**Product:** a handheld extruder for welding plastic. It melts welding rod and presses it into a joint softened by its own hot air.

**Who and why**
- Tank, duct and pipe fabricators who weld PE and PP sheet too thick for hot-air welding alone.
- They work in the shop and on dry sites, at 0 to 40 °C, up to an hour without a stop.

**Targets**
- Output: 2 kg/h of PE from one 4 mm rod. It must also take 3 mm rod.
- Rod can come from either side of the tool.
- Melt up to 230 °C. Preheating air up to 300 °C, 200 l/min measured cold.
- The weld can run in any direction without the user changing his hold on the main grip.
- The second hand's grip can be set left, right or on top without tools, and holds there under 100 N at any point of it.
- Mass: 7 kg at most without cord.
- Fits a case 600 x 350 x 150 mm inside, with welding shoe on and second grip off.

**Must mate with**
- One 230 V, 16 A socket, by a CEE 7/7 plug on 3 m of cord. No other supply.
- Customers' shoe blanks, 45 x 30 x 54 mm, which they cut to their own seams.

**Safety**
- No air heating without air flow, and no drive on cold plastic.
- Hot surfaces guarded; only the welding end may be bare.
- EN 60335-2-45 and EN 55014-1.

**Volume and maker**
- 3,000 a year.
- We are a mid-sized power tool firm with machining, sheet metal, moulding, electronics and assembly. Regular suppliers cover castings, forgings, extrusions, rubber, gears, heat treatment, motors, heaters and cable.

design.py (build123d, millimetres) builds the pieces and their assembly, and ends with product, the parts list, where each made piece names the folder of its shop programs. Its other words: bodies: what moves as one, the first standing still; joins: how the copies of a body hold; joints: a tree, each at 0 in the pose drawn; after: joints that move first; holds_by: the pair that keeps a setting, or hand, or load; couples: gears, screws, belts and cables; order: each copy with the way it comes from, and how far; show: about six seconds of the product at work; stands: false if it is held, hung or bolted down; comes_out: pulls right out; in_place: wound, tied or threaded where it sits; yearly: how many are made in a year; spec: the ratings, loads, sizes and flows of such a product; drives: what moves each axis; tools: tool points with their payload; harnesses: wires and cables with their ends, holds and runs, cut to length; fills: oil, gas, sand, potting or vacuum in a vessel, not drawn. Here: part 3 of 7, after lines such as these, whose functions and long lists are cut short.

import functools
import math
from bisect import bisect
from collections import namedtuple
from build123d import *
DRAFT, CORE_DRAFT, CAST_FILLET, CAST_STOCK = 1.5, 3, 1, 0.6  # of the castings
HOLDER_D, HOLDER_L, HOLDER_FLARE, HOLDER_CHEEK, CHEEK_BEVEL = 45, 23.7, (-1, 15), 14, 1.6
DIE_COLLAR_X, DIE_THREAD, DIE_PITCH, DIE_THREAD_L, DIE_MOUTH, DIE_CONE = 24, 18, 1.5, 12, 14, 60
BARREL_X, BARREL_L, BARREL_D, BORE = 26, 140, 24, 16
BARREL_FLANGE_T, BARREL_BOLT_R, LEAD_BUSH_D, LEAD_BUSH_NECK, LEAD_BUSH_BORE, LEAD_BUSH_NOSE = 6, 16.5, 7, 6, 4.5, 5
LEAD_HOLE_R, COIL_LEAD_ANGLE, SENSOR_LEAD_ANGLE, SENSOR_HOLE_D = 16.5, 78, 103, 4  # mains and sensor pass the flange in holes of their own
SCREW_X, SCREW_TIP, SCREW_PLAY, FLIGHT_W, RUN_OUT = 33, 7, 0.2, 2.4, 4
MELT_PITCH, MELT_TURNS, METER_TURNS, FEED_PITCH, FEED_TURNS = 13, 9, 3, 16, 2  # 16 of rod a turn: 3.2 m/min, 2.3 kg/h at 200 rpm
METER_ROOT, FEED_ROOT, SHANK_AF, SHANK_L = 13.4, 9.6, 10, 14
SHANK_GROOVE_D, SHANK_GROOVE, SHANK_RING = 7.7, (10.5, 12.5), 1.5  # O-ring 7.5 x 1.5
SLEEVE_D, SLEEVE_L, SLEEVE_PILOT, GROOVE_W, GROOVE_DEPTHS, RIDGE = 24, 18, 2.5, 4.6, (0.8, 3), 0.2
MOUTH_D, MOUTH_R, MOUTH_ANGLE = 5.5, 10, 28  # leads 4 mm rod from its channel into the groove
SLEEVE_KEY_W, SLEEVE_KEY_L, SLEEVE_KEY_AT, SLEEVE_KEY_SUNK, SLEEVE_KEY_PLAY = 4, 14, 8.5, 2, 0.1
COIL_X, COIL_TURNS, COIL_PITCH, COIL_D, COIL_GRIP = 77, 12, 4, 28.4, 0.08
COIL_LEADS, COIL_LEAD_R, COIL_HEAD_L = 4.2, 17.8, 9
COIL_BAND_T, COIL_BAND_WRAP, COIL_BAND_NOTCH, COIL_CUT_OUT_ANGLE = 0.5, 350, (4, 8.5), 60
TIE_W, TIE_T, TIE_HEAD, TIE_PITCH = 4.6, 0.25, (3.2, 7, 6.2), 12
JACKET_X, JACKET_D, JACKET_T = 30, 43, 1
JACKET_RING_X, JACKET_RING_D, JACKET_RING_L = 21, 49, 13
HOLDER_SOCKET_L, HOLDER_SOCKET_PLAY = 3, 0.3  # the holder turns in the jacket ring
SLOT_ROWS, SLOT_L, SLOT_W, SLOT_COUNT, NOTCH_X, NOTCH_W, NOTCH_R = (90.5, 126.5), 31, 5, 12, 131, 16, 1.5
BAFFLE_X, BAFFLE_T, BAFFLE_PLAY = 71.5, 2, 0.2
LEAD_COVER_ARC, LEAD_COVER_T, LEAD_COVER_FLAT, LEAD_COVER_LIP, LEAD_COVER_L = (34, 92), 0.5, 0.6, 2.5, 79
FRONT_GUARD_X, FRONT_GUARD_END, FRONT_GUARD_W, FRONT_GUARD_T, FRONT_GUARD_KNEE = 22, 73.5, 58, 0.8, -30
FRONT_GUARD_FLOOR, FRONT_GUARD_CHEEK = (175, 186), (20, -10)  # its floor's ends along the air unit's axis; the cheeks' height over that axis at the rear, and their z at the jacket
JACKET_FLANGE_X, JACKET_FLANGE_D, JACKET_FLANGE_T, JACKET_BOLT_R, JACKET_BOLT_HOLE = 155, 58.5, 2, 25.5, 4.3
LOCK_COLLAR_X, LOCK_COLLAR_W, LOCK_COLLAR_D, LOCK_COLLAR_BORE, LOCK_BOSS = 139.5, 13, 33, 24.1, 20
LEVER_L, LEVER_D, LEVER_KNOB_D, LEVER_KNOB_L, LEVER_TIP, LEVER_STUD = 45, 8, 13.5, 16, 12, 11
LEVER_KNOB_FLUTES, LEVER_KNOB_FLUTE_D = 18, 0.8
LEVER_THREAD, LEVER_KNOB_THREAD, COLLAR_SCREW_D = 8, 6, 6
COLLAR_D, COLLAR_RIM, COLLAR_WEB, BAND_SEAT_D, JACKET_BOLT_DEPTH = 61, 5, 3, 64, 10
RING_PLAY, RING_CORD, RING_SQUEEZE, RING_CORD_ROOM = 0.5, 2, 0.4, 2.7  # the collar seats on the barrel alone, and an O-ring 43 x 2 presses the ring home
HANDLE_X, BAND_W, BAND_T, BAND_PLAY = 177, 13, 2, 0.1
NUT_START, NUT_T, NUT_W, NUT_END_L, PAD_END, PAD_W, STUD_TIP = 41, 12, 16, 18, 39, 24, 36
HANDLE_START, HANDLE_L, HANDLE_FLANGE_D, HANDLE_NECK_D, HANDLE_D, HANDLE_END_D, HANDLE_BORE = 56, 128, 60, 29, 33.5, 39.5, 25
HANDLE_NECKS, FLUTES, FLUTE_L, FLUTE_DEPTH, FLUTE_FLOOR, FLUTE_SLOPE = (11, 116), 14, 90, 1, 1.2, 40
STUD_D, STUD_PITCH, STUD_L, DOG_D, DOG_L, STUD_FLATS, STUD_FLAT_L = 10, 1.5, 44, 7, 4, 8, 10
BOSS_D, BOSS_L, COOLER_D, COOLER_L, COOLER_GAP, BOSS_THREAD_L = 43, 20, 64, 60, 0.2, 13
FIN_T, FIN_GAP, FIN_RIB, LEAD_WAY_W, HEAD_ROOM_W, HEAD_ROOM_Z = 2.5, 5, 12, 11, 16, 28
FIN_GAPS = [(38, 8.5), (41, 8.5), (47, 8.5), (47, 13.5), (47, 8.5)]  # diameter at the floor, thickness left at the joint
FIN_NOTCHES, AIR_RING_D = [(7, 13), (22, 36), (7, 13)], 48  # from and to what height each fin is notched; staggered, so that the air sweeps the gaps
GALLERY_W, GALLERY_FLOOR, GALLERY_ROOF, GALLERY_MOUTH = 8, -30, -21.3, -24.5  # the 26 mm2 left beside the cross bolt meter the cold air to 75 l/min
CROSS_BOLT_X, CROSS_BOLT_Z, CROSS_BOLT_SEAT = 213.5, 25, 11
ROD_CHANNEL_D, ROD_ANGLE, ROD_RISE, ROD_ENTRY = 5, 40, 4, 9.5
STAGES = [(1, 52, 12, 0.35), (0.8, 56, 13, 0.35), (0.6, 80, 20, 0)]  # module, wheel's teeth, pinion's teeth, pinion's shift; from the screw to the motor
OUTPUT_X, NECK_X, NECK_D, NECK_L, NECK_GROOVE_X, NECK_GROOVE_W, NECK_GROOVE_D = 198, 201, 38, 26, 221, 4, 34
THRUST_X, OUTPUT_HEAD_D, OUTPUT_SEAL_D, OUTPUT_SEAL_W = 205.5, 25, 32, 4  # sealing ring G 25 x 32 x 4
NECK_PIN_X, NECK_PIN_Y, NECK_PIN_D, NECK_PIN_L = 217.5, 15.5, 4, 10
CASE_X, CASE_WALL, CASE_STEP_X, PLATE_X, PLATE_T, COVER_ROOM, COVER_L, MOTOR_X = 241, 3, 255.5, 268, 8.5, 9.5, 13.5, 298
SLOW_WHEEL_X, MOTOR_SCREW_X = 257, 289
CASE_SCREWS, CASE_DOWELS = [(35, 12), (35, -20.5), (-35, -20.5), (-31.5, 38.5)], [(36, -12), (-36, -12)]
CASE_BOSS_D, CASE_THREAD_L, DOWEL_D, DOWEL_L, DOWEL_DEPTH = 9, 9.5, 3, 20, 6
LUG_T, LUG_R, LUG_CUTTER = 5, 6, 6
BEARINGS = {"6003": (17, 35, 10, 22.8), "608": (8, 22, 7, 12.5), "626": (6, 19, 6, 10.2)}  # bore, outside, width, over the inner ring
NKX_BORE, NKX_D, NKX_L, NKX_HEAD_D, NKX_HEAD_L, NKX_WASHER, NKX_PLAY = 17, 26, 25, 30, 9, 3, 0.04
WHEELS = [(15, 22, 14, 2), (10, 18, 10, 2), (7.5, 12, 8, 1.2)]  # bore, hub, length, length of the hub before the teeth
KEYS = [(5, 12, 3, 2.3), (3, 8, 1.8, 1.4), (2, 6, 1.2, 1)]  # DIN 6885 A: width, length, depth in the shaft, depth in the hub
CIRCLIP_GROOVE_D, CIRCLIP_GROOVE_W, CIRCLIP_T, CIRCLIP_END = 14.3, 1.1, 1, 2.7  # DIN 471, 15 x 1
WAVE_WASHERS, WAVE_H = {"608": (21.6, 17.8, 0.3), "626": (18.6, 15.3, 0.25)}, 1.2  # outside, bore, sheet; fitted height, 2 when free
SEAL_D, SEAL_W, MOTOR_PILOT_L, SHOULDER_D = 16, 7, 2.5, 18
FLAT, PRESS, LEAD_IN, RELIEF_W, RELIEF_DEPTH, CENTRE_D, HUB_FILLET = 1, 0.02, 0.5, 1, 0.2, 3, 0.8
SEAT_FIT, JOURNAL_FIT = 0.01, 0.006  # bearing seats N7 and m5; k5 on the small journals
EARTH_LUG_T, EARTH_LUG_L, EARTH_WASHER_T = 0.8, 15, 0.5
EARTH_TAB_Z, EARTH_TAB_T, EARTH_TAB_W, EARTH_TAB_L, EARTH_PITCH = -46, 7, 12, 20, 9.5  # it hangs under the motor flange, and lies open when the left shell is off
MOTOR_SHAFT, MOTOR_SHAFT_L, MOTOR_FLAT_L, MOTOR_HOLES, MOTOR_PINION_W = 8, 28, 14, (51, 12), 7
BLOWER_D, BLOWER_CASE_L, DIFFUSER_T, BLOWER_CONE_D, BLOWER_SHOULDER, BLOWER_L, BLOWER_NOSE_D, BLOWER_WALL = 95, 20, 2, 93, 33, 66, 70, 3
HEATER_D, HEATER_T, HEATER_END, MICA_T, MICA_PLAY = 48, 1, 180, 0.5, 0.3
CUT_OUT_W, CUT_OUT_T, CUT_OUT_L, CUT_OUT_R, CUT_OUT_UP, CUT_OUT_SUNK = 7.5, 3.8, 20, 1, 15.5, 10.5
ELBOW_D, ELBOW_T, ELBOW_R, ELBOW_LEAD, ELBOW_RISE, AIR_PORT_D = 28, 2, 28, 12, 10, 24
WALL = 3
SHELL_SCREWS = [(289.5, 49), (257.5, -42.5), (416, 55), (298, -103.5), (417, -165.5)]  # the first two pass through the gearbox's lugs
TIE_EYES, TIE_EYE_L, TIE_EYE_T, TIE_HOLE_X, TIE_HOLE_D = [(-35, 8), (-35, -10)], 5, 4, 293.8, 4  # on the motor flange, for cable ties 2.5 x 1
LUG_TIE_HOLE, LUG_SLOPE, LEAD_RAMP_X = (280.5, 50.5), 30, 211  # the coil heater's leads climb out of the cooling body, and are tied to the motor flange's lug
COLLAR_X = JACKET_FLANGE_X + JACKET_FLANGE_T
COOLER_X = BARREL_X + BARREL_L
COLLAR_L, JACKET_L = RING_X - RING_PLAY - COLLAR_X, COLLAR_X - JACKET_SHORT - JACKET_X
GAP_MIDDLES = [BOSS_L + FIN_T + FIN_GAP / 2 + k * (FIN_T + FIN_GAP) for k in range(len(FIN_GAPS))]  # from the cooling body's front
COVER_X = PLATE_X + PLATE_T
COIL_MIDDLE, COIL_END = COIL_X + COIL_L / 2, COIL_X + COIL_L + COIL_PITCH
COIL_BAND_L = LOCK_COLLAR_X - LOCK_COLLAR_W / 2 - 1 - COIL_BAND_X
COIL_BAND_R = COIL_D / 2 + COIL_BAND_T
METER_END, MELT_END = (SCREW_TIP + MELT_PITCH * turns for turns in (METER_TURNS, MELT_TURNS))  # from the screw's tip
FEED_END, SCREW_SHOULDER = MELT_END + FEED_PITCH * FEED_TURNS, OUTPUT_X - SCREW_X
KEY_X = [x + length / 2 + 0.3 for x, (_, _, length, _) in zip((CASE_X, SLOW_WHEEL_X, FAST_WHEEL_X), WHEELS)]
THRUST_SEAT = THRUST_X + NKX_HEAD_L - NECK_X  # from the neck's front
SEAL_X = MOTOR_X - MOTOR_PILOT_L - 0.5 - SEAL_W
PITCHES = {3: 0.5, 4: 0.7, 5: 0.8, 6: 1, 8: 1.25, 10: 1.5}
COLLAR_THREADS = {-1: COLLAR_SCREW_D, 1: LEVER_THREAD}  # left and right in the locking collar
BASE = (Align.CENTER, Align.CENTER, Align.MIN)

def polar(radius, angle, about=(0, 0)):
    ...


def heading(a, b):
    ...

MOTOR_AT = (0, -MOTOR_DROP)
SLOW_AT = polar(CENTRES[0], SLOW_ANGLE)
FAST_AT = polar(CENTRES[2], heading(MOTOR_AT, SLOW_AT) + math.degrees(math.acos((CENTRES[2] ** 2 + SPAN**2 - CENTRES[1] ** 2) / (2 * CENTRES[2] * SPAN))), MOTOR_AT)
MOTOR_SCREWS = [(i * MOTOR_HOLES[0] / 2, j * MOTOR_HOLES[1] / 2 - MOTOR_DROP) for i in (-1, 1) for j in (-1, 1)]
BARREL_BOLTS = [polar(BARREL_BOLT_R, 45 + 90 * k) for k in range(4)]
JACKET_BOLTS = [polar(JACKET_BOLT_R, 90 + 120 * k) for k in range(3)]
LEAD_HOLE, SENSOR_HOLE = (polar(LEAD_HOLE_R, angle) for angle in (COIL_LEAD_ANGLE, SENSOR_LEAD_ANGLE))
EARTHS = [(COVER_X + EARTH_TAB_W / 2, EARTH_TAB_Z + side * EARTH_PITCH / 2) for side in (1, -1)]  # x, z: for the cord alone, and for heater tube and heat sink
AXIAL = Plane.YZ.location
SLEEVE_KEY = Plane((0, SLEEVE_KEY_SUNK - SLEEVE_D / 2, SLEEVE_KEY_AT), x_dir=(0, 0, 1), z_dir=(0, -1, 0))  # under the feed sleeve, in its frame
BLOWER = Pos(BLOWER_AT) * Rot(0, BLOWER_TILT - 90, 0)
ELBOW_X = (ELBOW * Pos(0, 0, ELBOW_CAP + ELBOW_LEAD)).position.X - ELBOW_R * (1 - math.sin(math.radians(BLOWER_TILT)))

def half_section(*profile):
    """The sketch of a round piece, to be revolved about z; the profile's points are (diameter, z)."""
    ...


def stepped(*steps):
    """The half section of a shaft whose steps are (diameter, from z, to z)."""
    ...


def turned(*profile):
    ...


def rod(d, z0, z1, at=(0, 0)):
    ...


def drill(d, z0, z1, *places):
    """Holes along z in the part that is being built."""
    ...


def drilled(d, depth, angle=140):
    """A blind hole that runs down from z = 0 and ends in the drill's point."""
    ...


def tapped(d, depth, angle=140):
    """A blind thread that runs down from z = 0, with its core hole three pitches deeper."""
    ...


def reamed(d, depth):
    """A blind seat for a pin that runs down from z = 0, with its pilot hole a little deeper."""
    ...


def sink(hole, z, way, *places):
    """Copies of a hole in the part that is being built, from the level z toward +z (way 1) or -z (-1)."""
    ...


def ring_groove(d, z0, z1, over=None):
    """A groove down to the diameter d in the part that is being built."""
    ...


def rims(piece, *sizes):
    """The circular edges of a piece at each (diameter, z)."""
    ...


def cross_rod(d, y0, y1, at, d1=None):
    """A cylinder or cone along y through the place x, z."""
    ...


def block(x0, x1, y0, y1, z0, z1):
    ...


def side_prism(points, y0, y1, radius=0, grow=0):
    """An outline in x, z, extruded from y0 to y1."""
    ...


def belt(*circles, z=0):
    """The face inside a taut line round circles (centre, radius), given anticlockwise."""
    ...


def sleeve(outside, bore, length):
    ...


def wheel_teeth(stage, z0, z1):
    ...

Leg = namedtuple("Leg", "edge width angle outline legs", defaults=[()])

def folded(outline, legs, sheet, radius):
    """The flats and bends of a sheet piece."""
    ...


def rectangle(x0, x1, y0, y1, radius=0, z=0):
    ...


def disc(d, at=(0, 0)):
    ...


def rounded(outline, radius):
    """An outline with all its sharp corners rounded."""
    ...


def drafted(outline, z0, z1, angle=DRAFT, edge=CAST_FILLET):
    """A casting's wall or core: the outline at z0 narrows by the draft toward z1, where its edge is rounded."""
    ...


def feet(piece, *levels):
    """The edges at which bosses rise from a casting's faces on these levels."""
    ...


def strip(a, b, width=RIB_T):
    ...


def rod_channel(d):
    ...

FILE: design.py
def make_lead_bush():
    """Takes the heater's two leads from under the lead cover through collar and barrel flange; its shoulder is shut in behind the collar"""
    length, neck = COLLAR_WEB + BARREL_FLANGE_T, LEAD_BUSH_NECK - 0.1
    with BuildPart() as bush:
        revolve(stepped((neck, -LEAD_BUSH_NOSE, COLLAR_WEB), (LEAD_BUSH_D + 3 * PRESS, COLLAR_WEB, length)), Axis.Z)
        drill(LEAD_BUSH_BORE, -LEAD_BUSH_NOSE, length)
        chamfer(rims(bush, (neck, -LEAD_BUSH_NOSE), (LEAD_BUSH_BORE, -LEAD_BUSH_NOSE)), 0.2)
    return bush.part


def flight(pitch, z, turns):
    """A right-hand flight whose front flank passes +x at z, half a turn at a time."""
    inner, outer = FEED_ROOT - 1.2, BORE - SCREW_PLAY
    section = half_section((inner, 0), (outer, 0), (outer, FLIGHT_W), (inner, FLIGHT_W))
    half = Solid.sweep(section, Wire([Edge.make_helix(pitch, pitch / 2, outer / 2)]), is_frenet=True)
    return [Pos(0, 0, z + k * pitch / 2) * Rot(0, 0, 180 * k) * half for k in range(2 * turns)]


def screw_blank():
    """The screw before its channel and its hexagon are cut. Nothing on it is wider than the bore, so it draws out forward once the die is off."""
    land, end, corners = BORE - SCREW_PLAY, SCREW_SHOULDER + SHANK_L, 1.13 * SHANK_AF
    nose = METER_ROOT - 2 * SCREW_TIP * math.tan(math.radians(DIE_CONE / 2))
    with BuildPart() as blank:
        revolve(half_section((0, 0), (nose, 0), (METER_ROOT, SCREW_TIP), (land, SCREW_TIP), (land, SCREW_SHOULDER), (corners, SCREW_SHOULDER), (corners, end), (0, end)), Axis.Z)
        chamfer(rims(blank, (corners, end)), 1)
        ring_groove(FEED_ROOT, FEED_END, FEED_END + RUN_OUT)
        ring_groove(SHANK_GROOVE_D, *[SCREW_SHOULDER + z for z in SHANK_GROOVE])
        sink(centre_hole(), 0, 1)
        sink(centre_hole(), end, -1)
    return blank.part


def centre_hole():
    return turned((0, 0), (CENTRE_D, 0), (0, -CENTRE_D * math.sqrt(3) / 2))


def make_screw():
    """Deep feed zone, compression zone and shallow metering zone: 2.8 to 1 by volume."""
    with BuildPart() as flights:
        revolve(half_section((0, -MELT_PITCH), (METER_ROOT, -MELT_PITCH), (METER_ROOT, METER_END), (FEED_ROOT, MELT_END), (FEED_ROOT, SCREW_SHOULDER + FEED_PITCH), (0, SCREW_SHOULDER + FEED_PITCH)).rotate(Axis.Z, 45), Axis.Z)
        change = MELT_END - FLIGHT_W / 2
        add(flight(MELT_PITCH, change - MELT_PITCH * (MELT_TURNS + 1), MELT_TURNS + 1) + flight(FEED_PITCH, change, FEED_TURNS + 1))
        add(rod(BORE + 1, SCREW_TIP, FEED_END), mode=Mode.INTERSECT)
    with BuildPart() as screw:
        add(screw_blank())
        drill(BORE + 1, SCREW_TIP, FEED_END)
        add(flights.part)
        with BuildSketch(Plane.XY.offset(SCREW_SHOULDER)):
            Circle(SHANK_AF)
            RegularPolygon((SHANK_AF - 0.08) / 2, 6, major_radius=False, mode=Mode.SUBTRACT)
        extrude(amount=SHANK_L, mode=Mode.SUBTRACT)
    return screw.part


def make_shank_ring():
    """Its friction keeps the screw in its socket while no melt presses it home."""
    with BuildPart() as ring:
        Torus((SHANK_GROOVE_D + SHANK_RING) / 2, SHANK_RING / 2)
    return ring.part


def feed_groove(floor):
    """The section of a groove for the welding rod, with a ridge on its floor."""
    half, start = GROOVE_W / 2, BORE / 2 - 3
    side = [(start, half), (floor - 1, half), (floor, 1), (floor, 0.3)]
    return [(x, -y) for x, y in side] + [(floor - RIDGE, 0)] + side[::-1]


def groove_mouths():
    """On the sleeve's rear face, with z pointing out along each mouth."""
    return [Pos(side * MOUTH_R, 0, SLEEVE_L) * Rot(0, side * MOUTH_ANGLE, 0) for side in (-1, 1)]


def make_feed_sleeve():
    outside = SLEEVE_D - 0.02
    ends = [Wire.make_polygon([(x, y, z) for x, y in feed_groove(BORE / 2 + depth)]) for depth, z in zip(GROOVE_DEPTHS, (-SLEEVE_PILOT, SLEEVE_L))]
    with BuildPart() as feed:
        revolve(half_section((BORE, -SLEEVE_PILOT), (outside, -SLEEVE_PILOT), (outside, SLEEVE_L), (BORE, SLEEVE_L)), Axis.Z)
        chamfer(rims(feed, (outside, -SLEEVE_PILOT), (outside, SLEEVE_L)), 0.3)
        with PolarLocations(0, 2):
            add(Solid.make_loft(ends, ruled=True), mode=Mode.SUBTRACT)
        add([mouth * rod(MOUTH_D, -SLEEVE_L, MOUTH_D) for mouth in groove_mouths()], mode=Mode.SUBTRACT)
        with BuildSketch(SLEEVE_KEY):
            SlotOverall(SLEEVE_KEY_L, SLEEVE_KEY_W)
        extrude(amount=SLEEVE_KEY_W, mode=Mode.SUBTRACT)
    return feed.part


def make_coil_heater():
    """Its cold end rises from the last turn into the ferrule, with one lead at its rear and a pin for the cut-out's lead at its front."""
    r, high, length = (BARREL_D - COIL_GRIP + COIL_D) / 4, (COIL_D - BARREL_D + COIL_GRIP) / 2, COIL_END - COIL_X
    section = Plane((0, r, COIL_PITCH / 2), x_dir=(0, 1, 0), z_dir=(1, 0, 0)) * RectangleRounded(high, COIL_PITCH - 0.6, 1).face()
    half_turn = Solid.sweep(section, Wire([Edge.make_helix(COIL_PITCH, COIL_PITCH / 2, r).rotate(Axis.Z, 90)]), is_frenet=True)
    with BuildPart() as coil:
        add([Pos(0, 0, k * COIL_PITCH / 2) * Rot(0, 0, 180 * k) * half_turn for k in range(2 * COIL_TURNS)])
        add(cross_rod(2.6, r - 0.5, COIL_LEAD_R, (0, length - COIL_PITCH / 2)))
        with BuildSketch(Plane.XY.offset(length)), Locations((0, COIL_LEAD_R)):
            SlotCenterToCenter(COIL_LEADS, 3)
        extrude(amount=-COIL_HEAD_L)
    return coil.part


def make_heater_band():
    """Open along its underside, so that its ties draw it and the coil tight on the barrel; its rear end, notched for the coil's cold end, is the floor under the leads"""
    with BuildPart() as band:
        section = half_section((COIL_D, 0), (2 * COIL_BAND_R, 0), (2 * COIL_BAND_R, COIL_BAND_L), (COIL_D, COIL_BAND_L))
        revolve(section.rotate(Axis.Z, 90 - COIL_BAND_WRAP / 2), Axis.Z, COIL_BAND_WRAP)
        with BuildSketch(Plane.XZ), Locations((0, COIL_BAND_L)):
            SlotOverall(2 * COIL_BAND_NOTCH[1], COIL_BAND_NOTCH[0], rotation=90)
        extrude(amount=-COIL_D, mode=Mode.SUBTRACT)
    return band.part


def make_band_tie():
    """Taut round the heater band and the cut-out, which lies on its x"""
    corners = [(COIL_BAND_R + CUT_OUT_T - CUT_OUT_R, side * (CUT_OUT_W / 2 - CUT_OUT_R)) for side in (-1, 1)]
    inside, outside = (belt(((0, 0), COIL_BAND_R + out), *[(at, CUT_OUT_R + out) for at in corners]) for out in (0, TIE_T))
    with BuildPart() as tie:
        extrude(outside - inside, TIE_W / 2, both=True)
        with Locations((-COIL_BAND_R - TIE_T / 2, 0, 0)):
            Box(*TIE_HEAD, align=(Align.MAX, Align.CENTER, Align.CENTER))  # ball lock
        fillet(tie.edges().group_by(Axis.X)[0], 1)
    return tie.part


def make_pin(d, length):
    with BuildPart() as pin:
        Cylinder(d / 2, length, align=BASE)
        chamfer(pin.edges().filter_by(GeomType.CIRCLE), d / 10)
    return pin.part


# ---------------------------------------------------------------- jacket, collars and side handle


def jacket_slots():
    """Station and angle of each slot; the rear row leaves room for the two notches."""
    angles = [(k + 0.5) * 360 / SLOT_COUNT for k in range(SLOT_COUNT)]
    return [(x - JACKET_X, angle) for x in SLOT_ROWS for angle in angles if x == SLOT_ROWS[0] or 30 < angle % 180 < 150]


def make_jacket():
    with BuildPart() as jacket:
        Cylinder(JACKET_D / 2, JACKET_L, align=BASE)
        drill(JACKET_D - 2 * JACKET_T, 0, JACKET_L)
        with BuildSketch(*[Plane((*polar(JACKET_D / 2, angle), z), x_dir=(0, 0, 1), z_dir=polar(1, angle)) for z, angle in jacket_slots()]):
            SlotOverall(SLOT_L, SLOT_W)
        extrude(amount=3, both=True, mode=Mode.SUBTRACT)
        with BuildSketch(Plane.YZ), Locations((0, JACKET_L)):
            RectangleRounded(NOTCH_W, 2 * (JACKET_X + JACKET_L - NOTCH_X), NOTCH_R)
        extrude(amount=JACKET_D, both=True, mode=Mode.SUBTRACT)
        add(cross_rod(AIR_PORT_D, 0, -JACKET_D, (0, ELBOW_X - JACKET_X)), mode=Mode.SUBTRACT)
    return jacket.part


def make_jacket_ring():
    with BuildPart() as ring:
        Cylinder(JACKET_RING_D / 2, JACKET_RING_L, align=BASE)
        chamfer(ring.edges().group_by(Axis.Z)[-1], 2)
        chamfer(ring.edges().group_by(Axis.Z)[0], 0.6)
        drill(JACKET_D - 2 * JACKET_T, 0, JACKET_RING_L)
        drill(JACKET_D, JACKET_X - JACKET_RING_X, JACKET_RING_L)
        drill(HOLDER_D + HOLDER_SOCKET_PLAY, 0, HOLDER_SOCKET_L)
    return ring.part


def make_baffle():
    return sleeve(JACKET_D - 2 * JACKET_T, BARREL_D + BAFFLE_PLAY, BAFFLE_T)


def lead_cover_edges():
    """Where the cover's arc runs out on each side, on its inner face, with x pointing on and z outward."""
    r = JACKET_D / 2 - JACKET_T - LEAD_COVER_T
    return [Plane((*polar(r, angle), LEAD_COVER_L / 2), x_dir=polar(1, angle + side * 90), z_dir=polar(1, angle)).location for side, angle in zip((-1, 1), LEAD_COVER_ARC)]


def make_lead_cover():
    """An earthed channel inside the jacket that keeps rods, wire brushes and rain from the cut-out and the coil's leads; its lips end 2.3 above the heater band"""
    outside, half, (first, last) = JACKET_D - 2 * JACKET_T, LEAD_COVER_L / 2, LEAD_COVER_ARC
    inside = outside - 2 * LEAD_COVER_T
    lip = Leg(Pos(LEAD_COVER_FLAT, 0), LEAD_COVER_L, 90, rectangle(0, LEAD_COVER_LIP, -half, half))
    with BuildPart() as cover:
        revolve(half_section((inside, 0), (outside, 0), (outside, LEAD_COVER_L), (inside, LEAD_COVER_L)).rotate(Axis.Z, first), Axis.Z, last - first)
        add([edge * solid for edge in lead_cover_edges() for solid in folded(rectangle(0, LEAD_COVER_FLAT, -half, half), [lip], LEAD_COVER_T, LEAD_COVER_T)])
    return cover.part


def make_front_guard():
    """Goes round jacket ring, jacket and elbow, and is open toward the heater, so that the air unit comes in from below and a key gets to its clamp"""
    half, (rear, bend), (high, low) = FRONT_GUARD_W / 2, FRONT_GUARD_FLOOR, FRONT_GUARD_CHEEK
    tunnel = lambda r: AXIAL * Solid.extrude(belt(((0, 0), r), ((0, -BLOWER_D), r)), (0, 0, HEATER_END))
    beside = lambda up, z: ((BLOWER * Pos(up, 0, z)).position.X, (BLOWER * Pos(up, 0, z)).position.Z)
    front = [(FRONT_GUARD_X, 100), (200, 100), beside(-half, 100), beside(-half, bend), (FRONT_GUARD_X, FRONT_GUARD_KNEE)]
    behind = [(FRONT_GUARD_END, 150), (FRONT_GUARD_END, low), beside(high, rear), beside(-2 * half, rear), (250, -200), (250, 150)]
    with BuildPart() as guard:
        add(tunnel(half))
        add(side_prism(front, -BLOWER_D, BLOWER_D, 3 * FRONT_GUARD_T), mode=Mode.INTERSECT)
        add([tunnel(half - FRONT_GUARD_T) & side_prism(front, -BLOWER_D, BLOWER_D, 3 * FRONT_GUARD_T, -FRONT_GUARD_T)], mode=Mode.SUBTRACT)
        add(side_prism(behind, -BLOWER_D, BLOWER_D), mode=Mode.SUBTRACT)
        add(AXIAL * rod(JACKET_RING_D, 0, JACKET_X), mode=Mode.SUBTRACT)  # seat on the jacket ring
    return guard.part


def make_jacket_flange():
    with BuildPart() as flange:
        with BuildSketch():
            Circle(JACKET_FLANGE_D / 2)
            Circle(JACKET_D / 2, mode=Mode.SUBTRACT)
            with Locations(*JACKET_BOLTS):
                Circle(JACKET_BOLT_HOLE / 2, mode=Mode.SUBTRACT)
        extrude(amount=JACKET_FLANGE_T)
    return flange.part


def make_collar():
    lip, recess, bead = HANDLE_X - BAND_W / 2 - 0.2 - COLLAR_X, JACKET_FLANGE_D + 0.3, BAND_SEAT_D + 2
    outside = [(COLLAR_D, -COLLAR_RIM), (BAND_SEAT_D, lip - 2), (bead, lip - 1), (bead, lip), (BAND_SEAT_D, lip), (BAND_SEAT_D, COLLAR_L)]
    gland, floor = BOSS_D + 2 * RING_CORD_ROOM, COLLAR_L + RING_PLAY + RING_SQUEEZE - RING_CORD
    inside = [(gland, COLLAR_L), (gland, floor), (BOSS_D, floor), (BOSS_D, COLLAR_WEB), (BARREL_D + 1, COLLAR_WEB), (BARREL_D + 1, 0), (recess, 0), (recess, -COLLAR_RIM)]
    with BuildPart() as collar:
        revolve(half_section(*outside, *inside), Axis.Z)
        chamfer(rims(collar, (BAND_SEAT_D, COLLAR_L)), LEAD_IN)
        chamfer(rims(collar, (COLLAR_D, -COLLAR_RIM), (BOSS_D, floor)), 0.3)
        drill(4.5, 0, COLLAR_WEB, *BARREL_BOLTS)
        drill(LEAD_BUSH_NECK, 0, COLLAR_WEB, LEAD_HOLE)
        drill(SENSOR_HOLE_D, 0, COLLAR_WEB, SENSOR_HOLE)
        chamfer(rims(collar, (SENSOR_HOLE_D, 0)), LEAD_IN)  # spares the lead's sleeve
        sink(tapped(4, JACKET_BOLT_DEPTH), 0, 1, *JACKET_BOLTS)
    return collar.part


def make_collar_ring():
    with BuildPart() as ring:
        Torus((BOSS_D + RING_CORD) / 2, RING_CORD / 2)
    return ring.part


def locking_collar_casting():
    with BuildPart() as casting:
        with BuildSketch():
            add(rounded(disc(LOCK_COLLAR_D) + rectangle(-LOCK_BOSS, LOCK_BOSS, -LOCK_COLLAR_W / 2, LOCK_COLLAR_W / 2, 1), 3))
        extrude(amount=LOCK_COLLAR_W / 2, both=True)
        fillet(casting.faces().filter_by(Plane.XY).edges(), 0.6)
        Hole(LOCK_COLLAR_BORE / 2 - CAST_STOCK)
    return casting.part


def make_locking_collar():
    """Its set screw and the lever clamp it on the barrel from both sides."""
    with BuildPart() as collar:
        add(locking_collar_casting())
        Hole(LOCK_COLLAR_BORE / 2)
        chamfer(rims(collar, (LOCK_COLLAR_BORE, LOCK_COLLAR_W / 2)), LEAD_IN)
        add([Rot(0, side * 90, 0) * rod(d, 0, LOCK_BOSS) for side, d in COLLAR_THREADS.items()], mode=Mode.SUBTRACT)
    return collar.part


def make_locking_lever():
    """Its tip locks the collar on the barrel, and its knob keeps the hot jacket off the bench when the tool is laid down."""
    end, seat = LEVER_L + LEVER_STUD, LEVER_KNOB_D - 1.5
    steps = [(LEVER_D, 0, LEVER_L - 2), (seat, LEVER_L - 2, LEVER_L), (LEVER_KNOB_THREAD, LEVER_L, end)]
    with BuildPart() as lever:
        revolve(stepped(*steps), Axis.Z)
        chamfer(rims(lever, (LEVER_THREAD, 0), (LEVER_KNOB_THREAD, end)), 0.8)
        chamfer(rims(lever, (seat, LEVER_L - 2)), LEAD_IN)
        for d, shoulder, way in ((LEVER_THREAD, LEVER_TIP, -1), (LEVER_KNOB_THREAD, LEVER_L, 1)):
            ring_groove(d - 1.3 * PITCHES[d], shoulder, shoulder + 2 * way * PITCHES[d])
    return lever.part


def make_lever_knob():
    with BuildPart() as knob:
        Cylinder(LEVER_KNOB_D / 2, LEVER_KNOB_L, align=BASE)
        fillet(knob.edges().group_by(Axis.Z)[-1], 2)
        with PolarLocations(LEVER_KNOB_D / 2, LEVER_KNOB_FLUTES):
            Cylinder(LEVER_KNOB_FLUTE_D / 2, LEVER_KNOB_L, align=BASE, mode=Mode.SUBTRACT)
        drill(LEVER_KNOB_THREAD, 0, LEVER_STUD + 1)
    return knob.part


def band_leg():
    """The band's radius, the angle at which its upper leg leaves the collar, and the end of that leg on the nut."""
    r, end = (BAND_SEAT_D + BAND_PLAY) / 2, (-NUT_START - NUT_T, NUT_END_L / 2)
    return r, heading((0, 0), end) - math.degrees(math.acos(r / math.hypot(*end))), end


def make_handle_band():
    r, angle, end = band_leg()
    below = lambda point: (point[0], -point[1])
    with BuildPart() as band:
        with BuildSketch():
            with BuildLine():
                for out in (0, BAND_T):
                    root, tip = polar(r + out, angle), polar(out, angle, end)
                    Line(tip, root)
                    ThreePointArc(root, (r + out, 0), below(root))
                    Line(below(root), below(tip))
                Line(end, tip)
                Line(below(end), below(tip))
            make_face()
        extrude(amount=BAND_W, dir=(0, 0, 1))
    return band.part


def make_handle_nut():
    """The block between the band's ends, on which the stud pulls"""
    _, angle, (x, y) = band_leg()
    wide = y + NUT_T * math.tan(math.radians(angle - 90))
    with BuildPart() as nut:
        with BuildSketch():
            Polygon((x, -y), (-NUT_START, -wide), (-NUT_START, wide), (x, y), align=None)
        extrude(amount=NUT_W / 2, both=True)
        with Locations(Location((x, 0, 0), (0, -90, 0))):
            Hole(STUD_D / 2, NUT_T)
    return nut.part


def pad_outline():
    with BuildSketch() as outline:
        Rectangle(PAD_END, PAD_W, align=(Align.MAX, Align.CENTER))
        Circle((BAND_SEAT_D + BAND_PLAY / 2) / 2, mode=Mode.SUBTRACT)
        fillet(outline.vertices(), 1)
    return outline.sketch


def make_thrust_pad():
    with BuildPart() as pad:
        extrude(pad_outline(), BAND_W)
        with Locations(Location((-STUD_TIP, 0, BAND_W / 2), (0, -90, 0))):
            Cylinder(DOG_D / 2, PAD_END, align=BASE, mode=Mode.SUBTRACT)  # takes the stud's dog point
    return pad.part


def make_handle_stud():
    dog = DOG_D - 0.2
    with BuildPart() as stud:
        revolve(half_section((0, 0), (dog, 0), (dog, DOG_L), (STUD_D, DOG_L + (STUD_D - dog) / 2), (STUD_D, STUD_L), (0, STUD_L)), Axis.Z)
        chamfer(rims(stud, (dog, 0)), LEAD_IN)
        with Locations((0, 0, STUD_L - STUD_FLAT_L)), GridLocations(STUD_FLATS + 2, 0, 2, 1):
            Box(2, STUD_D, STUD_FLAT_L, mode=Mode.SUBTRACT)  # flats key it into the moulding
    return stud.part


def flute():
    """A groove with sloping flanks and round ends that follows the handle's belly."""
    middle, span = sum(HANDLE_NECKS) / 2, HANDLE_NECKS[1] - HANDLE_NECKS[0]
    sag = (HANDLE_D - HANDLE_NECK_D) / 2 * (FLUTE_L / span) ** 2

    def section(z, surface, depth):
        floor, over = FLUTE_FLOOR / 2 * depth / FLUTE_DEPTH, 0.2
        flank = [(surface - depth, floor), (surface + over, floor + (depth + over) / math.tan(math.radians(FLUTE_SLOPE)))]
        return Wire.make_polygon([(x, y, middle + z) for x, y in flank] + [(x, -y, middle + z) for x, y in flank[::-1]])

    low = HANDLE_D / 2 - sag
    run = Solid.make_loft([section(side * FLUTE_L / 2, low if side else HANDLE_D / 2, FLUTE_DEPTH) for side in (-1, 0, 1)])
    ends = [Solid.make_loft([section(side * (FLUTE_L / 2 + on), low - on / 12, share * FLUTE_DEPTH) for on, share in ((0, 1), (1.5, 0.7), (2.5, 0.1))]) for side in (-1, 1)]
    return run.fuse(*ends)


def handle_core():
    """The handle's hollow, round the post that holds the stud and its four ribs"""
    post, root = STUD_TIP + STUD_L - HANDLE_START + WALL, HANDLE_BORE - 2.4
    with BuildPart() as core:
        revolve(half_section((0, post), (STUD_D + 5, post), (STUD_D + 6, WALL), (root, WALL), (HANDLE_BORE, HANDLE_L - 1), (HANDLE_BORE + 2, HANDLE_L), (0, HANDLE_L)), Axis.Z)
        fillet(rims(core, (STUD_D + 5, post), (STUD_D + 6, WALL), (root, WALL)), 1)
        with PolarLocations(0, 4, 45):
            add(drafted(rectangle(0, HANDLE_BORE, -1.1, 1.1), 0, post - 2, 0.8, 0), mode=Mode.SUBTRACT)
    return core.part


def make_side_handle():
    neck, end, flange, (first, last) = HANDLE_NECK_D / 2, HANDLE_END_D / 2, HANDLE_FLANGE_D / 2, HANDLE_NECKS
    with BuildPart() as handle:
        with BuildSketch(Plane.XZ):
            with BuildLine():
                FilletPolyline((0, 0), (flange, 0.7), (flange, 3.3), (20, 4), radius=1.2)
                RadiusArc((20, 4), (neck, first), 7)
                ThreePointArc((neck, first), (HANDLE_D / 2, (first + last) / 2), (neck, last))
                FilletPolyline((neck, last), (neck, HANDLE_L - 5), (end, HANDLE_L - 4.2), (end, HANDLE_L), (0, HANDLE_L), radius=2)
                Line((0, HANDLE_L), (0, 0))
            make_face()
        revolve(axis=Axis.Z)
        with PolarLocations(0, FLUTES, 180 / FLUTES):
            add(flute(), mode=Mode.SUBTRACT)
        add(handle_core(), mode=Mode.SUBTRACT)
        add(Pos(0, 0, STUD_TIP - HANDLE_START) * make_handle_stud(), mode=Mode.SUBTRACT)
    return handle.part


# ---------------------------------------------------------------- cooling body and drive


def cooler_outside():
    return [(BOSS_D - 1, 0), (BOSS_D - 0.05, LEAD_IN), (BOSS_D - 0.05, BOSS_L), (COOLER_D - 1, BOSS_L), (COOLER_D, BOSS_L + LEAD_IN), (COOLER_D, COOLER_L)]


def cooler_bore():
    """Seats the feed sleeve, and grips the gearbox's neck with a rib in its groove."""
    rib = NECK_GROOVE_X - COOLER_X
    steps = [(SLEEVE_D, SLEEVE_L), (BORE + 0.5, OUTPUT_X - COOLER_X - 1), (NKX_HEAD_D, NECK_X - COOLER_X - 0.2), (NECK_D, rib + 0.05)]
    steps += [(NECK_GROOVE_D + 0.4, rib + NECK_GROOVE_W - 0.05), (NECK_D, COOLER_L)]
    return [(d, z) for (_, start), (d, end) in zip([(0, 0)] + steps, steps) for z in (start, end)]


def fin_gaps():
    """The pockets between the left half's fins, above and below the rib that carries the rod's channel, and the notches that join them."""
    blade = lambda mouth, flange: Rot(0, -90, 0) * drafted(mouth, COOLER_D / 2 + 2, flange, 2, 0.8)
    pockets = [blade(rectangle(z - FIN_GAP / 2, z + FIN_GAP / 2, FIN_RIB / 2, COOLER_D, 2), flange).cut(rod(floor, 0, COOLER_L)) for z, (floor, flange) in zip(GAP_MIDDLES, FIN_GAPS)]
    pockets += [blade(rectangle(*ends, *notch, 2), FIN_GAPS[0][1] + 1).cut(rod(AIR_RING_D + 1, 0, COOLER_L)) for *ends, notch in zip(GAP_MIDDLES, GAP_MIDDLES[1:], FIN_NOTCHES)]
    return pockets + [pocket.mirror(Plane.XZ) for pocket in pockets]


def air_gallery():
    """The left half of the closed way that takes the hose's cold air forward to the first gap, from where it flows back between the fins."""
    start, bolt, end = GAP_MIDDLES[0] - 1, CROSS_BOLT_X - COOLER_X, COOLER_L + 8
    way = [(start, GALLERY_FLOOR), (end, GALLERY_FLOOR), (end, GALLERY_MOUTH), (bolt + 8, GALLERY_MOUTH), (bolt + 3, GALLERY_ROOF), (start, GALLERY_ROOF)]
    return Rot(0, -90, 0) * drafted(rounded(Face(Wire.make_polygon(way)), 2), -2, GALLERY_W / 2, CORE_DRAFT)


def lead_way():
    """The left half of the way for the heater's and the sensor's leads, which climbs over the cross bolt gently enough to push them through."""
    low, high = SLEEVE_D / 2 + 2, COOLER_D / 2 - 3
    way = Face(Wire.make_polygon([(-3, low), (BOSS_L, low), (LEAD_RAMP_X - COOLER_X, high), (COOLER_L + 3, high), (COOLER_L + 3, COOLER_D), (-3, COOLER_D)]))
    return Rot(0, -90, 0) * drafted(way, -2, LEAD_WAY_W / 2, CORE_DRAFT)


def sleeve_keyway():
    """The ends of the groove in each half's joint face that takes the feed sleeve's key: y, z."""
    y = SLEEVE_KEY.origin.Y - SLEEVE_KEY_W / 2 - SLEEVE_KEY_PLAY
    return (y, -2 * SLEEVE_KEY_W), (y, SLEEVE_KEY_AT + SLEEVE_KEY_L / 2 + 2 * SLEEVE_KEY_PLAY)


def cooling_half():
    """The left half, without the holes of the cross bolts."""
    to_piece = Pos(0, 0, -COOLER_X) * AXIAL.inverse()
    with BuildPart() as half:
        revolve(half_section(*cooler_outside(), *cooler_bore()[::-1]), Axis.Z)
        split(bisect_by=Plane.YZ.offset(-COOLER_GAP / 2), keep=Keep.BOTTOM)
        add([*fin_gaps(), lead_way(), air_gallery()], mode=Mode.SUBTRACT)
        ring_groove(AIR_RING_D, GAP_MIDDLES[0] - FIN_GAP / 2, GAP_MIDDLES[0] + FIN_GAP / 2, COOLER_D + 1)  # spreads the air all round
        sink(tapped(4, BOSS_THREAD_L), 0, 1, *BARREL_BOLTS)
        add(Solid.extrude(AXIAL * strip(*sleeve_keyway(), SLEEVE_KEY_W), (-(SLEEVE_KEY_W + SLEEVE_KEY_PLAY) / 2, 0, 0)), mode=Mode.SUBTRACT)
        add(to_piece * rod_channel(ROD_CHANNEL_D), mode=Mode.SUBTRACT)
        add(Location((0, 0, NECK_PIN_X - COOLER_X), (0, 90, 0)) * drilled(NECK_PIN_D + 0.1, NECK_PIN_Y + NECK_PIN_L + 0.5), mode=Mode.SUBTRACT)
    return half.part


def cross_bolt_places():
    return [Location((0, side * CROSS_BOLT_Z, CROSS_BOLT_X - COOLER_X), (0, -90, 0)) for side in (-1, 1)]


def make_left_cooling_body():
    with BuildPart() as body:
        add(cooling_half())
        add([place * rod(5.5, 0, COOLER_D) for place in cross_bolt_places()], mode=Mode.SUBTRACT)
        with BuildSketch(Plane.YZ.offset(-CROSS_BOLT_SEAT)):
            for side in (-1, 1):
                SlotCenterPoint((side * COOLER_D, CROSS_BOLT_X - COOLER_X), (side * HEAD_ROOM_Z, CROSS_BOLT_X - COOLER_X), HEAD_ROOM_W)
        extrude(amount=-COOLER_D, mode=Mode.SUBTRACT)
    return body.part


def make_right_cooling_body():
    with BuildPart() as body:
        add(cooling_half().mirror(Plane.YZ))
        add([place * rod(5, -COOLER_D, 0) for place in cross_bolt_places()], mode=Mode.SUBTRACT)
    return body.part


def wheel_room(stage):
    module, teeth, _, shift = STAGES[stage]
    return module * (teeth / 2 + 1 - shift) + 1

def case_outline(*stages, inset=0):
    """A joint face of the gearbox: round the four screws, the output wheel, and the wheels of the given stages."""
    right, low_right, low_left, top = ((at, CASE_BOSS_D / 2) for at in CASE_SCREWS)
    slow, fast = ([(at, wheel_room(stage) + CASE_WALL + 0.2)] * (stage in stages) for stage, at in ((1, SLOW_AT), (2, FAST_AT)))
    circles = [low_right, right, *(slow or fast), top, *fast, low_left, ((0, 0), wheel_room(0) + 2 * CASE_WALL)]
    return belt(*[(at, r - inset) for at, r in circles])


def wall_boss(*places):
    """A boss round one or two holes, with flanks that slope into the gearbox's wall."""
    middle = [sum(values) / len(places) for values in zip(*places)]
    foot = polar(2 * CASE_BOSS_D, heading((0, 0), middle), middle)
    return belt(*[(at, DOWEL_D if at in CASE_DOWELS else CASE_BOSS_D / 2 - 0.6) for at in places], (foot, 1.5 * CASE_BOSS_D))


def case_room(stage):
    """The outline of the hollow behind a joint face."""
    right, low_right, low_left, top = CASE_SCREWS
    bosses = [wall_boss(right), wall_boss(top), wall_boss(CASE_DOWELS[0], low_right), wall_boss(low_left, CASE_DOWELS[1])]
    return Face((case_outline(stage, inset=CASE_WALL) - bosses).face().outer_wire().offset_2d(-2).offset_2d(2))


def output_room(grow):
    return belt(((0, 0), wheel_room(0) + 0.5 + grow), (SLOW_AT, BEARINGS["608"][1] / 2 + 3.5 + grow))


def lug_outline(height, root):
    """An eye that the shells' bosses clamp between them, as it is cast."""
    half = LUG_T / 2 + 1.5 * CAST_STOCK
    return rectangle(-half, half, *sorted((root, height + math.copysign(LUG_R, height))))


def lug_cuts(height):
    """The ends of the cutter's pass along each flank of an eye."""
    out = math.copysign(1, height)
    return [[(side * (LUG_T + LUG_CUTTER) / 2, height + out * run) for run in (2 * LUG_R, 1 - LUG_R)] for side in (-1, 1)]


def finish_lug(at, station, z0, z1):
    add([Solid.extrude(belt(*[(end, LUG_CUTTER / 2) for end in ends], z=z0), (0, 0, z1 - z0)) for ends in lug_cuts(at[1])], mode=Mode.SUBTRACT)
    add(Pos(0, 0, -station) * AXIAL.inverse() * cross_rod(3.8, -LUG_T, LUG_T, at), mode=Mode.SUBTRACT)


def cored(d, z0, z1, at=(0, 0)):
    """The core pin for a hole that is bored to d."""
    return drafted(disc(d - 1.5 * CAST_STOCK, at), z0, z1, CORE_DRAFT)


def gear_housing_casting():
    floor, step, top, bosses = CASE_X - NECK_X, CASE_STEP_X - NECK_X, PLATE_X - NECK_X + CAST_STOCK, NECK_L + 2
    (_, main_d, main_w, _), (_, side_d, side_w, _) = BEARINGS["6003"], BEARINGS["608"]
    with BuildPart() as casting:
        add(drafted(rounded(case_outline(1) + lug_outline(SHELL_SCREWS[1][1], 0), 2), top, step - CASE_WALL))
        add(drafted(output_room(CASE_WALL), step - CASE_WALL, floor - CASE_WALL, edge=1.5))
        add(drafted(rounded(disc(main_d + 10) + disc(side_d + 7, SLOW_AT), 3), floor - CASE_WALL, bosses))
        add(drafted(disc(NECK_D + 2), bosses, -CAST_STOCK, 1))
        fillet(feet(casting, step - CASE_WALL, floor - CASE_WALL, bosses), CAST_FILLET)
        add([drafted(case_room(1), top, step, CORE_DRAFT), drafted(output_room(0), step, floor, CORE_DRAFT)], mode=Mode.SUBTRACT)
        add([cored(main_d, floor, floor - main_w + CAST_STOCK), cored(side_d, floor, floor - side_w - WAVE_H + CAST_STOCK, SLOW_AT)], mode=Mode.SUBTRACT)
        head, seat, waist, lip = THRUST_SEAT - CAST_STOCK, floor - main_w + CAST_STOCK, NECK_GROOVE_X - NECK_X + 2, OUTPUT_SEAL_W - CAST_STOCK
        mouth = [(0, -1), (OUTPUT_SEAL_D - 0.8, -1), (OUTPUT_SEAL_D - 1.2, lip), (NKX_HEAD_D, lip)]
        revolve(half_section(*mouth, (NKX_HEAD_D - 1, head), (NKX_D - 0.8, head), (NKX_D - 2, waist), (NKX_D - 0.8, seat), (0, seat)), Axis.Z, mode=Mode.SUBTRACT)
    return casting.part


def make_gear_housing():
    floor, face, groove = CASE_X - NECK_X, PLATE_X - NECK_X, NECK_GROOVE_X - NECK_X
    (_, main_d, main_w, _), (_, side_d, side_w, _) = BEARINGS["6003"], BEARINGS["608"]
    with BuildPart() as housing:
        add(gear_housing_casting())
        split(bisect_by=Plane.XY)
        split(bisect_by=Plane.XY.offset(face), keep=Keep.BOTTOM)
        ring_groove(NECK_D, 0, NECK_L)
        chamfer(rims(housing, (NECK_D, 0)), LEAD_IN)
        ring_groove(NECK_GROOVE_D, groove, groove + NECK_GROOVE_W)
        drill(OUTPUT_SEAL_D, 0, OUTPUT_SEAL_W)  # G 25 x 32 x 4
        drill(NKX_HEAD_D + 0.5, 0, THRUST_SEAT)
        drill(NKX_D - SEAT_FIT, 0, floor)  # NKX 17
        drill(main_d - SEAT_FIT, floor - main_w, floor)  # 6003
        drill(side_d, floor - side_w - WAVE_H, floor, SLOW_AT)  # 608, H7: it floats against its wave washer
        chamfer(rims(housing, (OUTPUT_SEAL_D, 0), (NKX_D - SEAT_FIT, THRUST_SEAT), (main_d - SEAT_FIT, floor), (side_d, floor)), LEAD_IN)
        sink(tapped(4, CASE_THREAD_L), face, -1, *CASE_SCREWS)
        sink(reamed(DOWEL_D, DOWEL_DEPTH), face, -1, *CASE_DOWELS)
        finish_lug(SHELL_SCREWS[1], NECK_X, CASE_STEP_X - NECK_X - CASE_WALL - 0.5, face)
        add([Location((0, 0, NECK_PIN_X - NECK_X), (0, side * 90, 0)) * Pos(0, 0, NECK_D / 2) * reamed(NECK_PIN_D, NECK_D / 2 - NECK_PIN_Y) for side in (-1, 1)], mode=Mode.SUBTRACT)
    return housing.part


def make_bearing_plate():
    _, seat, width, _ = BEARINGS["608"]
    with BuildPart() as piece:
        extrude(case_outline(1, 2), PLATE_T, dir=(0, 0, 1))
        chamfer(piece.faces().filter_by(Plane.XY).edges(), 0.3)
        drill(seat, 0, width, SLOW_AT)  # two 608, H7: each shaft's wave washer holds its bearing on the shoulder
        drill(seat, PLATE_T - width, PLATE_T, FAST_AT)
        chamfer(rims(piece, (seat, 0), (seat, PLATE_T)), LEAD_IN)
        drill(SHOULDER_D, 0, width + 0.4, SLOW_AT)
        drill(SHOULDER_D, 0, PLATE_T, FAST_AT, MOTOR_AT)
        drill(4.5, 0, PLATE_T, *CASE_SCREWS)
        drill(DOWEL_D, 0, PLATE_T, *CASE_DOWELS)
    return piece.part


def motor_flange_casting():
    (_, seat, width, _), top = BEARINGS["626"], MOTOR_X - COVER_X + CAST_STOCK
    root = FAST_AT[1] + seat + 1
    lead_room = Plane((0, root, COVER_L + 0.5), z_dir=(0, *polar(1, 90 + LUG_SLOPE)))  # the eye's heel slopes away from the air element's terminal
    bosses = disc(SEAL_D + 7, MOTOR_AT) + disc(seat + 7, FAST_AT) + [disc(CASE_BOSS_D, at) for at in MOTOR_SCREWS]
    ribs = [rectangle(-MOTOR_HOLES[0] / 2, MOTOR_HOLES[0] / 2, y - 1.5, y + 1.5) for _, y in MOTOR_SCREWS[:2]] + [belt((MOTOR_AT, 1.5), (FAST_AT, 1.5))]
    with BuildPart() as casting:
        add(drafted(case_outline(2), -CAST_STOCK, COVER_L))
        add(drafted(rounded(bosses + ribs, 1.5), COVER_L, top, 2, 0.5))
        add([drafted(strip((y, z - TIE_EYE_L / 2), (y, z + TIE_EYE_L / 2), TIE_EYE_T), COVER_L, top, 2, 0.5) for y, z in TIE_EYES])
        fillet(feet(casting, COVER_L), CAST_FILLET)
        add(drafted(rounded(lug_outline(SHELL_SCREWS[0][1], root), 2), -CAST_STOCK, SHELL_SCREWS[0][0] - COVER_X + LUG_R).split(lead_room, Keep.BOTTOM))
        add(drafted(rectangle(-EARTH_TAB_T / 2 - 1.5 * CAST_STOCK, EARTH_TAB_T / 2, EARTH_TAB_Z - EARTH_TAB_L / 2 + 0.3, 0, 1.5), -CAST_STOCK, EARTH_TAB_W))
        add(drafted(case_room(2), -CAST_STOCK, COVER_ROOM, CORE_DRAFT), mode=Mode.SUBTRACT)
        add([cored(seat, COVER_ROOM, COVER_ROOM + width + WAVE_H - CAST_STOCK, FAST_AT), cored(SEAL_D, top, SEAL_X - COVER_X + CAST_STOCK, MOTOR_AT)], mode=Mode.SUBTRACT)
        add([cored(4.5, top, COVER_L, at) for at in MOTOR_SCREWS], mode=Mode.SUBTRACT)
    return casting.part


def make_motor_flange():
    (_, seat, width, _), top = BEARINGS["626"], MOTOR_X - COVER_X
    with BuildPart() as flange:
        add(motor_flange_casting())
        split(bisect_by=Plane.XY)
        split(bisect_by=Plane.XY.offset(top), keep=Keep.BOTTOM)
        drill(seat, COVER_ROOM, COVER_ROOM + width + WAVE_H, FAST_AT)  # 626, H7: it floats against its wave washer
        drill(SEAL_D, SEAL_X - COVER_X, top, MOTOR_AT)  # takes the seal and centres the motor
        drill(SEAL_D - 4, COVER_ROOM, top, MOTOR_AT)
        chamfer(rims(flange, (seat, COVER_ROOM), (SEAL_D, top)), LEAD_IN)
        drill(4.5, 0, top, *CASE_SCREWS, *MOTOR_SCREWS)
        drill(7.5, 0, MOTOR_SCREW_X - COVER_X, *MOTOR_SCREWS)
        sink(reamed(DOWEL_D, DOWEL_DEPTH), 0, 1, *CASE_DOWELS)
        add(block(-EARTH_TAB_T, -EARTH_TAB_T / 2, EARTH_TAB_Z - EARTH_TAB_L / 2, EARTH_TAB_Z + EARTH_TAB_L / 2, 0, top), mode=Mode.SUBTRACT)  # bright seat for the earth terminals
        add([Pos(0, 0, -COVER_X) * AXIAL.inverse() * cross_rod(4, -EARTH_TAB_T, EARTH_TAB_T, at) for at in EARTHS], mode=Mode.SUBTRACT)
        add([Pos(y, z, TIE_HOLE_X - COVER_X) * Rot(0, 90, 0) * rod(TIE_HOLE_D, -TIE_EYE_T / 2, TIE_EYE_T / 2) for y, z in TIE_EYES], mode=Mode.SUBTRACT)
        add(Pos(0, 0, -COVER_X) * AXIAL.inverse() * cross_rod(TIE_HOLE_D, -LUG_T, LUG_T, LUG_TIE_HOLE), mode=Mode.SUBTRACT)
        finish_lug(SHELL_SCREWS[0], COVER_X, LUG_R + 1, top)
    return flange.part


def make_earth_lug():
    with BuildPart() as terminal:
        add([rod(8, 0, EARTH_LUG_T), block(-2, 2, -EARTH_LUG_L, 0, 0, EARTH_LUG_T), cross_rod(3.4, 5 - EARTH_LUG_L, -EARTH_LUG_L, (0, 1.9))])
        drill(4.3, 0, EARTH_LUG_T)
    return terminal.part


def make_earth_washer():
    return sleeve(8, 4.3, EARTH_WASHER_T)


def key_floor(stage):
    """The floor of a shaft's keyway, from the middle of the key on the axis."""
    return Pos(WHEELS[stage][0] / 2 - KEYS[stage][2], 0, 0) * Rot(0, 90, 0)


def key_seat(stage, origin_x):
    """Mills the closed keyway of a stage's wheel into the shaft that is being built."""
    width, length, _, _ = KEYS[stage]
    with BuildSketch(Plane(Pos(0, 0, KEY_X[stage] - origin_x) * key_floor(stage)), mode=Mode.PRIVATE) as slot:
        SlotOverall(length, width)
    extrude(slot.sketch, width, mode=Mode.SUBTRACT)


def relief(d, z, way):
    """The grinding wheel's run-out beside the shoulder at z."""
    ring_groove(round(d) - 2 * RELIEF_DEPTH, z, z + way * RELIEF_W, d + 0.1)


def make_key(width, length):
    with BuildPart() as key:
        with BuildSketch():
            SlotOverall(length, width)
        extrude(amount=width)
        chamfer(key.faces().filter_by(Axis.Z).edges(), 0.3 if width > 4 else 0.2)
    return key.part


def make_output_shaft():
    collar, shoulder, (bore, _, hub, _) = THRUST_X - OUTPUT_X, CASE_X - OUTPUT_X, WHEELS[0]
    head, race, seat, end = OUTPUT_HEAD_D, NKX_BORE + SEAT_FIT, bore + PRESS, shoulder + hub + CIRCLIP_END  # NKX 17 takes one k6 diameter under washer and needles
    with BuildPart() as shaft:
        revolve(stepped((head, 0, collar), (race, collar, shoulder), (seat, shoulder, end)), Axis.Z)
        chamfer(rims(shaft, (head, 0), (head, collar), (seat, end)), LEAD_IN)
        chamfer(rims(shaft, (race, shoulder)), 0.3)
        relief(race, collar, 1)
        relief(seat, shoulder, 1)
        ring_groove(CIRCLIP_GROOVE_D, shoulder + hub, shoulder + hub + CIRCLIP_GROOVE_W)
        key_seat(0, OUTPUT_X)
        sink(drilled(SHANK_AF + 0.2, SHANK_L + 5), 0, 1)  # pilot, with room for the broach's chips
        sink(turned((0, 0), (SHANK_AF + 2, 0), (0, -SHANK_AF / 2 - 1)), 0, 1)
        sink(centre_hole(), end, -1)
        with BuildSketch():
            RegularPolygon(SHANK_AF / 2, 6, major_radius=False)
        extrude(amount=SHANK_L + 1, mode=Mode.SUBTRACT)
    return shaft.part


def gear_wheel(stage):
    (bore, hub, length, start), (key, _, _, keyway) = WHEELS[stage], KEYS[stage]
    with BuildPart() as wheel:
        Cylinder(hub / 2, length, align=BASE)
        add(wheel_teeth(stage, start, length))
        drill(bore, 0, length)
        chamfer(rims(wheel, (bore, 0), (bore, length), (hub, 0)), 0.3)
        fillet(rims(wheel, (hub, start)), HUB_FILLET)
        Box(bore / 2 + keyway, key, length, align=(Align.MIN, Align.CENTER, Align.MIN), mode=Mode.SUBTRACT)
    return wheel.part


def make_output_wheel():
    return gear_wheel(0)


def make_slow_wheel():
    return gear_wheel(1)


def make_fast_wheel():
    return gear_wheel(2)
